**Background**

Workshops that thread steel plate and housings on drilling machines change taps many times a shift. Their present holders need a key or spanner for each change, and small screws get lost in the chips. They want a rigid quick-change tap chuck that stays in the spindle while taps are swapped. The machines reverse, and their feed follows the thread's pitch.

**Goals**

- Change a tap by hand, without tools and with the spindle stopped. The release takes at most 40 N, even with one thumb.
- Drive 100 N m in both directions and take 1,000 N of starting thrust.
- Hold the tap against a 150 N pull as it backs out.
- Run-out of the tap at most 0.1 mm, measured 25 mm in front of the chuck.
- Leave at least 45 mm of a standard tap standing clear of the chuck.
- Can be opened for cleaning with ordinary workshop tools.

**Constraints**

- Spindle: Morse 4 with tang slot and drift, DIN 228 form B. The taper is 31.267 mm at the gauge line and narrows 0.05194 mm per mm. The tang's end is 117.5 mm from that line, and the tang is 11.9 mm thick.
- Taps: M18 and M20 to ISO 529, 112 mm long, with a 14 h9 shank and an 11.2 mm square, 14 mm long. Longer taps with the same shank must fit too.
- The chuck reaches at most 55 mm beyond the gauge line and is at most 40 mm across, to work beside shoulders and clamps.
- 100 to 250 rpm, among steel chips and cutting oil.
- 3,000 a year, at a middle price.
- We make machine-tool accessories, with turning, milling, gear cutting, presses and grinding in house. Forgings, castings, mouldings, springs, heat treatment and coatings come from regular suppliers, standard parts from catalogues.

The designer's answer:

**What the tap asks for**

Three loads reach the tap, and they need not share a path. The torque, 100 N m either way, can go through the square. The 1,000 N of thrust can go through the tap's end. Only the 150 N pull has to be held by something that lets go by hand, and it acts on a plain round shank with no groove to catch. The feed follows the pitch, so I leave out a clutch and a float. The price is that a tap run onto the bottom of a hole has nothing to save it.

**Where the socket goes**

From the nose face inwards I need room for the grip (27 mm), a pilot for the shank (9.5 mm), the square (11.5 mm) and a 2 mm undercut under it. That makes 50 mm. If all of this stood in front of the taper, which ends 6.5 mm beyond the gauge line, the chuck would reach 64 mm and miss the 55 mm limit. So I sink the square socket into the taper itself. The tap's end then sits 9.5 mm behind the gauge line, and the front of the chuck comes out at 48 mm. The taper is 30.8 mm across there and the undercut 15 mm, so 7.9 mm of wall remains. Torque passes from the square straight into the taper, and the head carries none of it.

A 112 mm tap loses 50 mm in the body and 7.5 mm in the release flange and its gap. That leaves 54.5 mm clear. I draw the chuck with a 132 mm tap, which seats the same way.

**Gripping a plain shank**

Set screws or a collet nut would hold, but both need a tool. The obvious hand release is a row of balls in fixed holes with a sliding sleeve outside. On a plain shank it fails: a pull on the tap presses the balls against the sides of their holes and not along the ramp, so only the spring grips. A 15 N spring on a 9 degree ramp gives 15 / tan 9° = 95 N of squeeze, which at a friction of 0.1 holds about 10 N.

So I turn it round. The ramp is a cone ground inside the body, narrowing towards the nose, and the balls ride in a bushing that slides. A pull now rolls the balls into the narrow end and tightens them. The contact line of each ball leans by half the cone angle, so the wedge locks at any friction above tan 4.5° = 0.08. A 12 degree cone would need 0.105, which is too close to greased steel. A 5 degree cone would lock better, but it would need 6 mm of stroke for the same ball clearance and nearly double the ball load. I take 9 degrees. Pressing the flange 3.5 mm gives the balls 0.52 mm of radial room.

At 150 N each of six balls carries 25 / tan 4.5° = 318 N, plus 16 N from the spring. For a 6 mm ball on a flat, 0.388·∛(334·206,000²/3²) is about 4,500 MPa. The hollow cone sees less, I estimate 4,200, which is the usual static limit for hardened races. The round shank sees more and will be dented slightly. Three balls would double the load. Eight would not fit, because their 5.5 mm inner holes would run into each other at the bushing's bore. Six leave 1.7 mm between them.

**The release bushing and what keeps it in**

The bushing is 23.95 mm in a 24 mm bore, and fills it up to the nose face to keep chips out. Its 29.5 mm flange stops on the nose after 3.5 mm, while the tail is still 0.5 mm off the bore's floor. Each ball hole is 6.2 mm and narrows to 5.5 mm inside, so no ball drops out when the tap is drawn.

The spring has 1.3 mm wire, is 18 mm outside and has four active coils. Its rate is 80,000·1.3⁴ / (8·16.7³·4) = 1.5 N/mm. From 23.5 mm free it gives 15 N at 14 mm and 20 N at 10.5 mm. With closed ends it is solid at about 7.8 mm, so it never gets there. The 14 mm shank passes through its 15.4 mm inside.

With no tap in, something must stop the bushing. The flange hides the bore, so a circlip fitted with pliers behind it is out of reach. I use a round wire snap ring, DIN 7993 B24, fitted first. The bushing's tapered tail opens it, and it closes into a waist behind. To let the 23.95 mm tail through, the 2 mm wire must open to 27.95 mm outside, so the groove is 28.2 mm. The shoulder behind the tail is at 45 degrees, so two levers under the flange can draw the bushing out again. The ring stops the bushing 0.66 mm ahead of the gripping position. The balls therefore wedge first, and a pull on the tap never loads the ring.

**Socket and tang**

The socket is 11.35 mm on an 11.2 mm square. The drilled hole before broaching is 11.8 mm, so the flats bear only near the corners, 2.6 mm wide and about 11 mm long, at a mean lever of 2.9 mm. Then 100 N m / (4·2.9 mm) = 8.6 kN a flat, or about 310 MPa on average and more at the edges. That calls for a hard socket. The tap's end rests on the undercut's floor with its four corners, about 10 mm² in all, so 1,000 N gives 100 MPa.

Feed thrust alone lets the taper carry only about 12 N m by friction. Knocking it home supplies the rest, and if it slips the tang takes over the torque, though not the pull. The chuck could then drop out, so the blow must seat it with about 9 kN, which is still to be proven. In torsion the tang sees roughly 100,000 / (0.245·23·11.9²) = 125 MPa, against some 400 MPa for a tough core.

**Making 3,000 a year**

The body is nearly a cylinder, so forging dies would save little. It is turned from 20MnCr5 bar, the square is broached and the tang milled. It is then case-hardened to about 60 HRC with the tang stopped off, so that the tang stays tough under the drift. After blackening, taper, nose, bores and cone are ground. This asks for a centre at each end, wheel run-outs at the feet of the ground bores and behind the cone, and chip room under the blind broach: the hole runs 5 mm below the ledge. The knurl is 34 mm across under a 34.5 mm nose, so the wheel clears it.

The bushing is 42CrMo4, hardened right through to about 48 HRC. A case would go through its 0.55 mm ball lips and leave them brittle. It is turned, drilled in a jig, hardened, phosphated and ground. The spring is coiled by a supplier. Balls and ring are catalogue parts.

**Putting it together**

The ring is pressed into the empty, greased bore. The sloped mouth and the slope behind the cone close it, and it opens in its groove, where it can be seen. The balls are stuck into their holes with grease. Fully inward they span 23.6 mm, so they clear the bore. The spring goes into the bushing's counterbore, and the bushing is pushed in until its tail snaps through the ring.

**Check against the brief**

- **Reach:** met, 48 mm, or 48.7 mm with no tap in, of 55 mm.
- **Diameter:** met, 34.5 mm of 40 mm.
- **Tap standing clear:** met, 54.5 mm against 45 mm.
- **Spindle and tap sizes:** met. The taper is 31.267 mm at the gauge line and the tang 11.9 mm thick; a 14 mm shank enters 14.01 mm, an 11.2 mm square 11.35 mm.
- **Torque and thrust:** thrust met, 100 MPa on hardened steel good for over 1,000. Torque met in the tang, but not shown in the square: 0.15 mm of play puts the load on the tap's edges, and that pressure must be worked out.
- **Pull of 150 N:** the wedge locks above a friction of 0.08, but the cone is at its static limit, which unevenly loaded balls would pass, and the shank gets dented. Larger balls must ease both. Then to be tested, with the release after a full pull.
- **Release force:** met against the spring when greased; after a hard pull, to be tested. A thumb on the rim presses 14 mm off the axis of a bushing that is guided over 20.5 mm when fully pressed, so at a friction of 0.15 the 20 N becomes 20 / (1 − 2·0.15·14/20.5) = 25 N. Run dry at 0.4 it would be 44 N, over the limit, so the grease matters. As oil can wash it out, the spring must come down to 18 N at full stroke, which gives just under 40 N dry.
- **Run-out:** not yet sure at the worst shank. The balls centre the tap and the pilot steadies its tail. The run-out is measured 41 mm in front of the balls, and the pilot's foot is 26.8 mm behind them, so the shank's play in the pilot shows 1.53 times over. With a 14.03 mm pilot, a shank at the bottom of h9, 13.957 mm, would reach 0.073·1.53 = 0.11 mm, before any grinding error. So the pilot is ground to 14.01 mm, which brings that to 0.053·1.53 = 0.08 mm, at the cost of a finer bore and taps that stick when dirty. That leaves 0.02 mm for all grinding errors, and the bushing's 0.05 mm of play can use it up alone, as a tilted bushing seats the balls unevenly. So 0.1 mm is not yet sure, and must be measured on the first complete chucks with the thinnest shanks. A pilot 6 mm longer, for which the reach has room, must come first: it cuts the 0.08 to 0.07 mm, or allows 14.02 mm against the sticking.
- **Opening for cleaning:** two levers do it, at an estimated 280 N. To be tested.
- **Speed, chips and oil:** 250 rpm is met, as it throws each ball outward with under 0.01 N. Chips jamming the gap under the flange are to be tested.
- **Price:** not costed; grinding and bought parts must be priced before release.

One trap remains for the user. The balls also grip a tap whose square has not entered the socket. It stands out about 13 mm too far and turns in the fingers, so each tap must be twisted until it drops home.

design.py (build123d, millimetres) builds the pieces and their assembly, and ends with product, the parts list, where each made piece names the folder of its shop programs. Its other words: bodies: what moves as one, the first standing still; joins: how the copies of a body hold; joints: a tree, each at 0 in the pose drawn; after: joints that move first; holds_by: the pair that keeps a setting, or hand, or load; stops: copies that meet at the end of a range; followers: pushed along until they touch; springs: their two ends; order: each copy with the way it comes from, and how far; show: about six seconds of the product at work; stands: false if it is held, hung or bolted down; mounted: what a wall, door or bench holds; comes_out: pulls right out; spins: how it spins; prop: only held or worked on; pushed: stays until it is moved on; part_of: the larger machine; yearly: how many are made in a year; spec: the ratings, loads, sizes and flows of such a product; aside: pushed off its place meanwhile.

FILE: design.py
from math import cos, pi, radians, sqrt, tan

from build123d import *


# Shank: Morse 4 with tang, DIN 228 form B; z = 0 is the end of the tang
GAUGE_D, GAUGE_Z, TAPER = 31.267, 117.5, 0.05194
TAPER_TOP = GAUGE_Z + 6.5
TANG_D, TANG_T, TANG_L = 24, 11.9, 25  # standard thickness; the round is a little slimmer and longer than the standard's
TANG_FLAT, TANG_ROOT_R, TANG_END_R = 17.5, 8, 2.5
TAPER_FOOT = TANG_L + 1.2
CENTRE_D, CENTRE_ANGLE, CENTRE_DRILL, CENTRE_L = 5.3, 60, 2.5, 5.4  # centre hole DIN 332 B2.5
GUARD_D, SINK_ANGLE = 8, 120  # the countersink that guards it from the drift

# Head
NECK_D, NECK_Z, HEAD_Z = 30, TAPER_TOP + 1, 129.5
NOSE_D, NOSE_Z = 34.5, 158
HEAD_CHAMFER, EDGE, ROOT_R = 1, 0.5, 0.5

# Rolled diamond knurl
KNURL_D, KNURL_Z, KNURL_TOP = 34, HEAD_Z + HEAD_CHAMFER, 143.5
KNURL_TEETH, KNURL_ROWS, KNURL_DEPTH, KNURL_FLANK = 72, 9, 0.35, 45
KNURL_GAP, KNURL_SINK = 0.1, 0.02  # floor between the diamonds, and how far their flat feet lie under the round
KNURL_ROOT_D, KNURL_STEP = KNURL_D - 2 * KNURL_DEPTH, (KNURL_TOP - KNURL_Z) / (KNURL_ROWS + 1)

# Tap: M18 x 2.5; its ISO 237 shank and square, 14 x 11.2, also serve M20
TAP_D, PITCH, THREAD_L = 18, 2.5, 41
TIP_D, LEAD_L = 14, 13
SHANK_D = 14
SQUARE, SQUARE_L, SQUARE_SLOPE = 11.2, 14, 2  # the flats run out at 45 degrees
TAP_L = 132  # a stock ISO 529 tap is 112 long: it seats the same and stands out 20 less
FLUTES, FLUTE_TURN, CORE_D = 3, -55, 10
FLUTE_R, FLUTE_L, RUN_OUT_R = 6, 45, 35
GASH_R, GASH_L, GASH_AT, GASH_SLANT = 4.5, 30, (7, -3), 7

# Guide bore of the body
BORE_D, FLOOR_Z = 24, NOSE_Z - 27
MOUTH_D = 26  # 60 degree seat for the grinding centre, which also leads ring and balls in
CONE_D, CONE_TOP, CONE_L, CONE_ANGLE = 25.3, NOSE_Z - 6, 5.5, 9  # self-locking ball track
CONE_SLOPE, CONE_FOOT = tan(radians(CONE_ANGLE)), CONE_TOP - CONE_L
CHAMBER_D, CONE_LAND = CONE_D + 2 * CONE_L * CONE_SLOPE, 2  # wheel run-out behind the cone
CHAMBER_TOP, CHAMBER_Z = CONE_TOP + (CONE_D - BORE_D) / 2, CONE_FOOT - CONE_LAND - (CHAMBER_D - BORE_D) / 2
GROOVE_D, GROOVE_W, GROOVE_TOP = 28.2, 2.6, NOSE_Z - 16  # deep enough for the ring to open over the bushing's tail
RELIEF, RELIEF_W = 0.25, 1.3  # wheel run-out at the foot of each ground bore

# Tap socket
PILOT_D, SOCKET_TOP = SHANK_D + 0.01, FLOOR_Z - 9.5  # takes the ISO 237 shank
SOCKET, SOCKET_R = SQUARE + 0.15, 1.5  # takes the ISO 237 square
UNDERCUT_D, UNDERCUT_W = 15, 2  # the broach's corners run out here, and its chips break off
TAP_Z, TAP_OUT = NOSE_Z - 50, 60  # the tap's end takes the thrust on the undercut's floor
DRILL_D, DRILL_ANGLE, DRILL_Z = 11.8, 140, TAP_Z - 5  # room for the chips

# Balls, wedged between shank and cone
BALLS, BALL_D = 6, 6
BALL_CIRCLE_R = (SHANK_D + BALL_D) / 2
BALL_Z = CONE_TOP - (BALL_CIRCLE_R + BALL_D / 2 / cos(radians(CONE_ANGLE)) - CONE_D / 2) / CONE_SLOPE
BALL_WAYS = [Vector(1, 0, 0).rotate(Axis.Z, 360 / BALLS * k) for k in range(BALLS)]

# Spring and retaining ring
SPRING_D, SPRING_WIRE, SPRING_COILS, SPRING_FREE, SPRING_L = 18, 1.3, 4, 23.5, 14
RING_D, RING_WIRE, RING_ARC = 26.3, 2, 312  # DIN 7993 B24 at its free size, half in the groove and half in the waist
RING_R, RING_Z = (RING_D - RING_WIRE) / 2, GROOVE_TOP - RING_WIRE / 2

# Release bushing; z = 0 is its tail. The tail is pushed in through the ring, and its 45 degree shoulder stops
# on the ring when no tap is in. Two levers under the flange draw it out again for cleaning
STROKE = 3.5
FLANGE_D, FLANGE_T, STEM_D = 29.5, 4, 20
CAGE_D, CAGE_L = BORE_D - 0.05, 23  # runs in grease, and fills the bore up to the nose face
TAIL_D, TAIL_LEAD, TAIL_L = 21, 2.5, 4.1
WAIST_D, WAIST_TOP = 22, 10.7
WAIST_Z, FLANGE_Z = TAIL_L + (CAGE_D - WAIST_D) / 2, CAGE_L + STROKE
BUSHING_BORE = SHANK_D + 0.1
BUSHING_L, BUSHING_Z = FLANGE_Z + FLANGE_T, NOSE_Z - CAGE_L
SEAT_D, SEAT_R, SEAT_L = SPRING_D + 0.6, 0.4, FLOOR_Z + SPRING_L - BUSHING_Z  # spring seat
POCKET_D, LIP_D, LIP_R, POINT_ANGLE = 6.2, 5.5, 7.6, 118  # ball holes with a retaining lip
POCKET_Z = BALL_Z - BUSHING_Z + (POCKET_D - BALL_D) / 2
OVERTRAVEL = RING_Z + RING_R - CAGE_D / 2 - RING_WIRE / sqrt(2) - BUSHING_Z - TAIL_L  # forward to the ring
BALL_SINK = BALL_CIRCLE_R - LIP_R - sqrt(BALL_D ** 2 - LIP_D ** 2) / 2  # inward to the lip, where a ball passes the mouth
BALL_LIFT = (CHAMBER_D - BALL_D) / 2 - BALL_CIRCLE_R  # outward, with the flange pressed


def taper_d(z):
    return GAUGE_D + (z - GAUGE_Z) * TAPER


def point_l(d, angle):
    """Length of a drill's point."""
    return d / 2 / tan(radians(angle / 2))


def radii(profile):
    return [(d / 2, z) for d, z in profile]


def make_body():
    guard_l = point_l(GUARD_D - CENTRE_D, SINK_ANGLE)
    outside = [
        (0, CENTRE_L + point_l(CENTRE_DRILL, POINT_ANGLE)), (CENTRE_DRILL, CENTRE_L),
        (CENTRE_DRILL, guard_l + point_l(CENTRE_D - CENTRE_DRILL, CENTRE_ANGLE)), (CENTRE_D, guard_l), (GUARD_D, 0),
        (TANG_D, 0), (TANG_D, TANG_L),
        (taper_d(TAPER_FOOT), TAPER_FOOT), (taper_d(TAPER_TOP), TAPER_TOP), (NECK_D, NECK_Z), (NECK_D, HEAD_Z),
        (KNURL_D - 2 * HEAD_CHAMFER, HEAD_Z), (KNURL_D, KNURL_Z), (KNURL_ROOT_D, KNURL_Z + KNURL_DEPTH),
        (KNURL_ROOT_D, KNURL_TOP - KNURL_DEPTH), (KNURL_D, KNURL_TOP),
        (NOSE_D, KNURL_TOP + EDGE), (NOSE_D, NOSE_Z - EDGE), (NOSE_D - 2 * EDGE, NOSE_Z),
    ]
    inside = [
        (MOUTH_D, NOSE_Z), (BORE_D, NOSE_Z - point_l(MOUTH_D - BORE_D, CENTRE_ANGLE)), (BORE_D, CHAMBER_TOP),
        (CONE_D, CONE_TOP), (CHAMBER_D, CONE_FOOT), (CHAMBER_D, CONE_FOOT - CONE_LAND), (BORE_D, CHAMBER_Z),
        (BORE_D, FLOOR_Z), (PILOT_D + 2 * EDGE, FLOOR_Z), (PILOT_D, FLOOR_Z - EDGE),
        (PILOT_D, SOCKET_TOP), (DRILL_D, SOCKET_TOP - point_l(PILOT_D - DRILL_D, SINK_ANGLE)),
        (DRILL_D, DRILL_Z), (0, DRILL_Z - point_l(DRILL_D, DRILL_ANGLE)),
    ]
    grooves = [(GROOVE_D, GROOVE_W, GROOVE_TOP - GROOVE_W), (BORE_D + 2 * RELIEF, RELIEF_W, FLOOR_Z),
               (PILOT_D + 2 * RELIEF, RELIEF_W, SOCKET_TOP), (UNDERCUT_D, UNDERCUT_W, TAP_Z)]
    with BuildPart() as diamond:
        with BuildSketch(Plane.YZ.offset(KNURL_ROOT_D / 2 - KNURL_SINK)):
            across, along = pi * KNURL_ROOT_D / KNURL_TEETH / 2, KNURL_STEP
            Polygon((across, 0), (0, along), (-across, 0), (0, -along))
            offset(amount=-KNURL_GAP / 2)
        extrude(amount=KNURL_DEPTH + KNURL_SINK, taper=KNURL_FLANK)
    with BuildPart() as body:
        with BuildSketch(Plane.XZ) as section:
            Polygon(*radii(outside + inside), align=None)
            fillet(section.vertices().sort_by_distance((TANG_D / 2, 0))[0], TANG_END_R)
            for d, width, z in grooves:
                with Locations((0, z)):
                    Rectangle(d / 2, width, align=Align.MIN, mode=Mode.SUBTRACT)
            fillet(section.vertices().filter_by(lambda v: round(2 * v.X, 3) in (GROOVE_D, UNDERCUT_D)), ROOT_R)
        revolve(axis=Axis.Z)
        # Tang flats with round roots and chamfered ends; the tang is left tough, without a case
        with BuildSketch(Plane.XZ):
            with GridLocations(TANG_T + TANG_D, 0, 2, 1):
                RectangleRounded(TANG_D, 2 * (TANG_FLAT + TANG_ROOT_R), TANG_ROOT_R)
            with GridLocations(TANG_T, 0, 2, 1):
                RegularPolygon(EDGE, 4)
        extrude(amount=TANG_D, both=True, mode=Mode.SUBTRACT)
        # Driving square; its corners run on through the pilot
        with BuildSketch(Plane.XY.offset(TAP_Z)):
            RectangleRounded(SOCKET, SOCKET, SOCKET_R)
        extrude(amount=FLOOR_Z - TAP_Z, mode=Mode.SUBTRACT)
        # Knurl: each row is turned by half a tooth
        rows = range(1, KNURL_ROWS + 1)
        with Locations(*[Location((0, 0, KNURL_Z + k * KNURL_STEP), k * 180 / KNURL_TEETH) for k in rows]):
            with PolarLocations(0, KNURL_TEETH):
                add(diamond.part)
    return body.part


def make_bushing():
    profile = [
        (SEAT_D, 0), (TAIL_D, 0), (CAGE_D, TAIL_LEAD), (CAGE_D, TAIL_L), (WAIST_D, WAIST_Z), (WAIST_D, WAIST_TOP),
        (CAGE_D, WAIST_TOP), (CAGE_D, CAGE_L), (STEM_D, CAGE_L), (STEM_D, FLANGE_Z),
        (FLANGE_D, FLANGE_Z), (FLANGE_D, BUSHING_L), (BUSHING_BORE, BUSHING_L), (BUSHING_BORE, SEAT_L), (SEAT_D, SEAT_L),
    ]
    with BuildPart() as bushing:
        with BuildSketch(Plane.XZ) as section:
            Polygon(*radii(profile), align=None)
            chamfer(section.vertices().group_by(Axis.X)[-1], EDGE)
            chamfer(section.vertices().sort_by_distance((0, BUSHING_L))[0], EDGE)
            fillet(section.vertices().filter_by(lambda v: 2 * v.X in (STEM_D, WAIST_D)), ROOT_R)
            fillet(section.vertices().sort_by_distance((SEAT_D / 2, SEAT_L))[0], SEAT_R)
        revolve(axis=Axis.Z)
        # Ball holes
        with Locations(*[Plane(way * LIP_R + (0, 0, POCKET_Z), z_dir=way) for way in BALL_WAYS]):
            Cylinder(LIP_D / 2, BALL_D, mode=Mode.SUBTRACT)
            lip = point_l(POCKET_D - LIP_D, POINT_ANGLE)
            with Locations((0, 0, lip / 2)):
                Cone(LIP_D / 2, POCKET_D / 2, lip, mode=Mode.SUBTRACT)
            with Locations((0, 0, lip + BALL_D / 2)):
                Cylinder(POCKET_D / 2, BALL_D, mode=Mode.SUBTRACT)
    return bushing.part


def make_spring():
    with BuildPart() as spring:
        with BuildSketch():
            Circle(SPRING_D / 2)
            Circle(SPRING_D / 2 - SPRING_WIRE, mode=Mode.SUBTRACT)
        extrude(amount=SPRING_L)
    return spring.part


def make_ring():
    with BuildPart() as ring:
        with BuildSketch(Plane.XZ):
            with Locations((RING_R, 0)):
                Circle(RING_WIRE / 2)
        revolve(axis=Axis.Z, revolution_arc=RING_ARC)
    return ring.part


def make_ball():
    with BuildPart() as ball:
        Sphere(BALL_D / 2)
    return ball.part


def make_tap():
    thread_z, root_d = TAP_L - THREAD_L, TAP_D - 1.3 * PITCH
    with BuildPart() as groove:  # one turn of the thread
        with BuildLine():
            Helix(PITCH, PITCH, TAP_D / 2)
        with BuildSketch(Plane.XZ):
            with Locations((root_d / 2, 0)):
                Trapezoid(0.95 * PITCH, 0.7 * PITCH, 60, rotation=90, align=(Align.CENTER, Align.MAX))
        sweep(is_frenet=True)
    with BuildPart() as flute:
        with BuildLine(Plane.XZ):
            straight = Line((CORE_D / 2 + FLUTE_R, TAP_L), (CORE_D / 2 + FLUTE_R, TAP_L - FLUTE_L))
            JernArc(straight @ 1, straight % 1, RUN_OUT_R, 30)
        with BuildSketch(Plane.XY.offset(TAP_L)):
            with Locations((CORE_D / 2 + FLUTE_R, 0)):
                Circle(FLUTE_R)
        sweep()
        # Spiral point: a slanted gash in the cutting face
        with Locations(Location((*GASH_AT, TAP_L), (GASH_SLANT, -GASH_SLANT, 0))):
            Cylinder(GASH_R, 2 * GASH_L)
    with BuildPart() as tap:
        with BuildSketch(Plane.XZ):
            Polygon(*radii([(0, 0), (SHANK_D - 2 * EDGE, 0), (SHANK_D, EDGE), (SHANK_D, thread_z - 1), (TAP_D, thread_z + 1),
                            (TAP_D, TAP_L - LEAD_L), (TIP_D, TAP_L), (0, TAP_L)]), align=None)
        revolve(axis=Axis.Z)
        with BuildSketch(Plane.XZ, Plane.YZ) as flats:
            with GridLocations(SQUARE + SHANK_D, 0, 2, 1):
                Rectangle(SHANK_D, 2 * (SQUARE_L + SQUARE_SLOPE))
            chamfer(flats.vertices(), SQUARE_SLOPE)
        extrude(amount=SHANK_D, both=True, mode=Mode.SUBTRACT)
        with PolarLocations(0, FLUTES, FLUTE_TURN):
            add(flute.part, mode=Mode.SUBTRACT)
        with Locations(*[(0, 0, thread_z + k * PITCH) for k in range(-1, int(THREAD_L / PITCH))]):
            add(groove.part, mode=Mode.SUBTRACT)
    return tap.part


if __name__ == "__main__":
    ball = make_ball()
    assembly = Compound(children=[
        Location((0, 0, 0)) * make_body(),  # Body-1
        Location((0, 0, FLOOR_Z)) * make_spring(),  # Spring-1
        Location((0, 0, BUSHING_Z)) * make_bushing(),  # Release bushing-1
        *[Location(way * BALL_CIRCLE_R + (0, 0, BALL_Z)) * ball for way in BALL_WAYS],  # Ball
        Location((0, 0, RING_Z)) * make_ring(),  # Retaining ring-1
        Location((0, 0, TAP_Z)) * make_tap(),  # Tap-1
    ])

balls = list(enumerate(BALL_WAYS, 1))
product = {
    "name": "Morse 4 quick-change tap chuck",
    "yearly": 3000,
    "pieces": {
        # Taper and nose are ground bright; knurl, neck and tang stay black
        "Body": {"folder": "body", "material": "case-hardening steel 20MnCr5", "finish": "ground steel"},
        "Release bushing": {"folder": "bushing", "material": "alloy steel 42CrMo4", "finish": "light grey phosphated steel"},
        "Spring": {"folder": "spring", "material": "spring steel", "finish": "phosphated steel"},
        "Retaining ring": {"bought": "round wire snap ring DIN 7993 B24, in a bore 24, wire 2", "material": "spring steel", "finish": "steel"},
        "Ball": {"bought": f"BALL {BALL_D}"},
        "Tap": {"bought": "spiral-point machine tap M18x2.5, TiN, shank 14 x 11.2", "material": "high-speed steel M2",
                "finish": "gold", "prop": True},  # only the cutting end is coated
    },
    # The spring stands on the bore's floor, centred in the bushing, and only its top moves with the bushing
    "bodies": {"body": ["Body-1"], "bushing": ["Release bushing-1", "Spring-1"], "tap": ["Tap-1"],
               **{f"ball {n}": [f"Ball-{n}"] for n, _ in balls}},
    "joints": [
        # With a tap in, the wedged balls stop the bushing at 0; with none, it runs on to the ring
        {"name": "release", "type": "slide", "on": "body", "moves": "bushing", "at": [0, 0, NOSE_Z], "axis": [0, 0, -1],
         "range": [-OVERTRAVEL, STROKE]},
        *[{"name": f"ball {n}", "type": "slide", "on": "bushing", "moves": f"ball {n}", "at": way * BALL_CIRCLE_R + (0, 0, BALL_Z),
           "axis": way, "range": [-BALL_SINK, BALL_LIFT]} for n, way in balls],
        # All the balls lock the seated tap; the flange is pressed to draw it, but need not be to load it
        {"name": "tap", "type": "slide", "on": "body", "moves": "tap", "at": [0, 0, SOCKET_TOP], "axis": [0, 0, 1], "range": [0, TAP_OUT],
         "after": {"release": STROKE}, "comes_out": True, "holds_by": ["Ball-1", "Tap-1"]},
    ],
    "followers": [{"joint": f"ball {n}", "between": [f"Ball-{n}", "Body-1"], "pushed": True} for n, _ in balls],
    "stops": [
        {"joint": "release", "at": -OVERTRAVEL, "between": ["Release bushing-1", "Retaining ring-1"]},
        {"joint": "release", "at": STROKE, "between": ["Release bushing-1", "Body-1"]},
        {"joint": "tap", "at": 0, "between": ["Tap-1", "Body-1"]},
    ],
    "springs": [{"copy": "Spring-1", "from": ["body", [0, 0, FLOOR_Z]], "to": ["bushing", [0, 0, FLOOR_Z + SPRING_L]]}],
    "joins": [["Retaining ring-1", "Body-1", "snap"]],
    "order": [
        {"put": ["Release bushing-1"]},
        *[{"put": [f"Ball-{n}"], "from": way, "travel": 10} for n, way in balls],  # stuck in with grease
        {"put": ["Spring-1"], "from": [0, 0, -1], "travel": 15},
        {"group": "body", "steps": [{"put": ["Body-1"]}, {"put": ["Retaining ring-1"], "from": [0, 0, 1], "travel": 20}]},
        # The tail opens the ring into its groove, and the ring closes again in the waist
        {"put": ["@body"], "from": [0, 0, -1], "travel": 35, "aside": {f"Ball-{n}": way * -BALL_SINK for n, way in balls}},
        {"put": ["Tap-1"], "from": [0, 0, 1], "travel": TAP_OUT},
    ],
    "show": [
        {"move": {"release": STROKE}, "seconds": 0.5},
        {"move": {"tap": TAP_OUT}, "seconds": 1.2},
        {"move": {"tap": 0}, "seconds": 1.2},
        {"move": {"release": 0}, "seconds": 0.4},
        {"move": {"spin": 720}, "seconds": 1.5},
        {"move": {"spin": 0}, "seconds": 1.2},
    ],
    "spins": {"axis": [0, 0, 1], "at": [0, 0, 0]},  # the machine's spindle turns it by the taper
    "stands": False,
    "mounted": ["Body-1"],
    "part_of": "drilling machine",
    "spec": {
        "size": [NOSE_D, NOSE_D, BUSHING_Z + BUSHING_L],
        "grams": 730,  # size and mass without the tap
        "mates": [["Body-1", "MT4 shank", [0, 0, GAUGE_Z], [0, 0, 1]]],
        "work": [{"drive": "release", "by": "hand", "out": "release", "travel": STROKE}],
        "loads": [{"on": "Tap-1", "newtons": 1000, "way": [0, 0, -1]}, {"on": "Tap-1", "newtons": 150, "way": [0, 0, 1]},
                  {"joint": "tap", "newton_metres": 100}],  # tapping torque about the slide's axis, on the square
    },
}
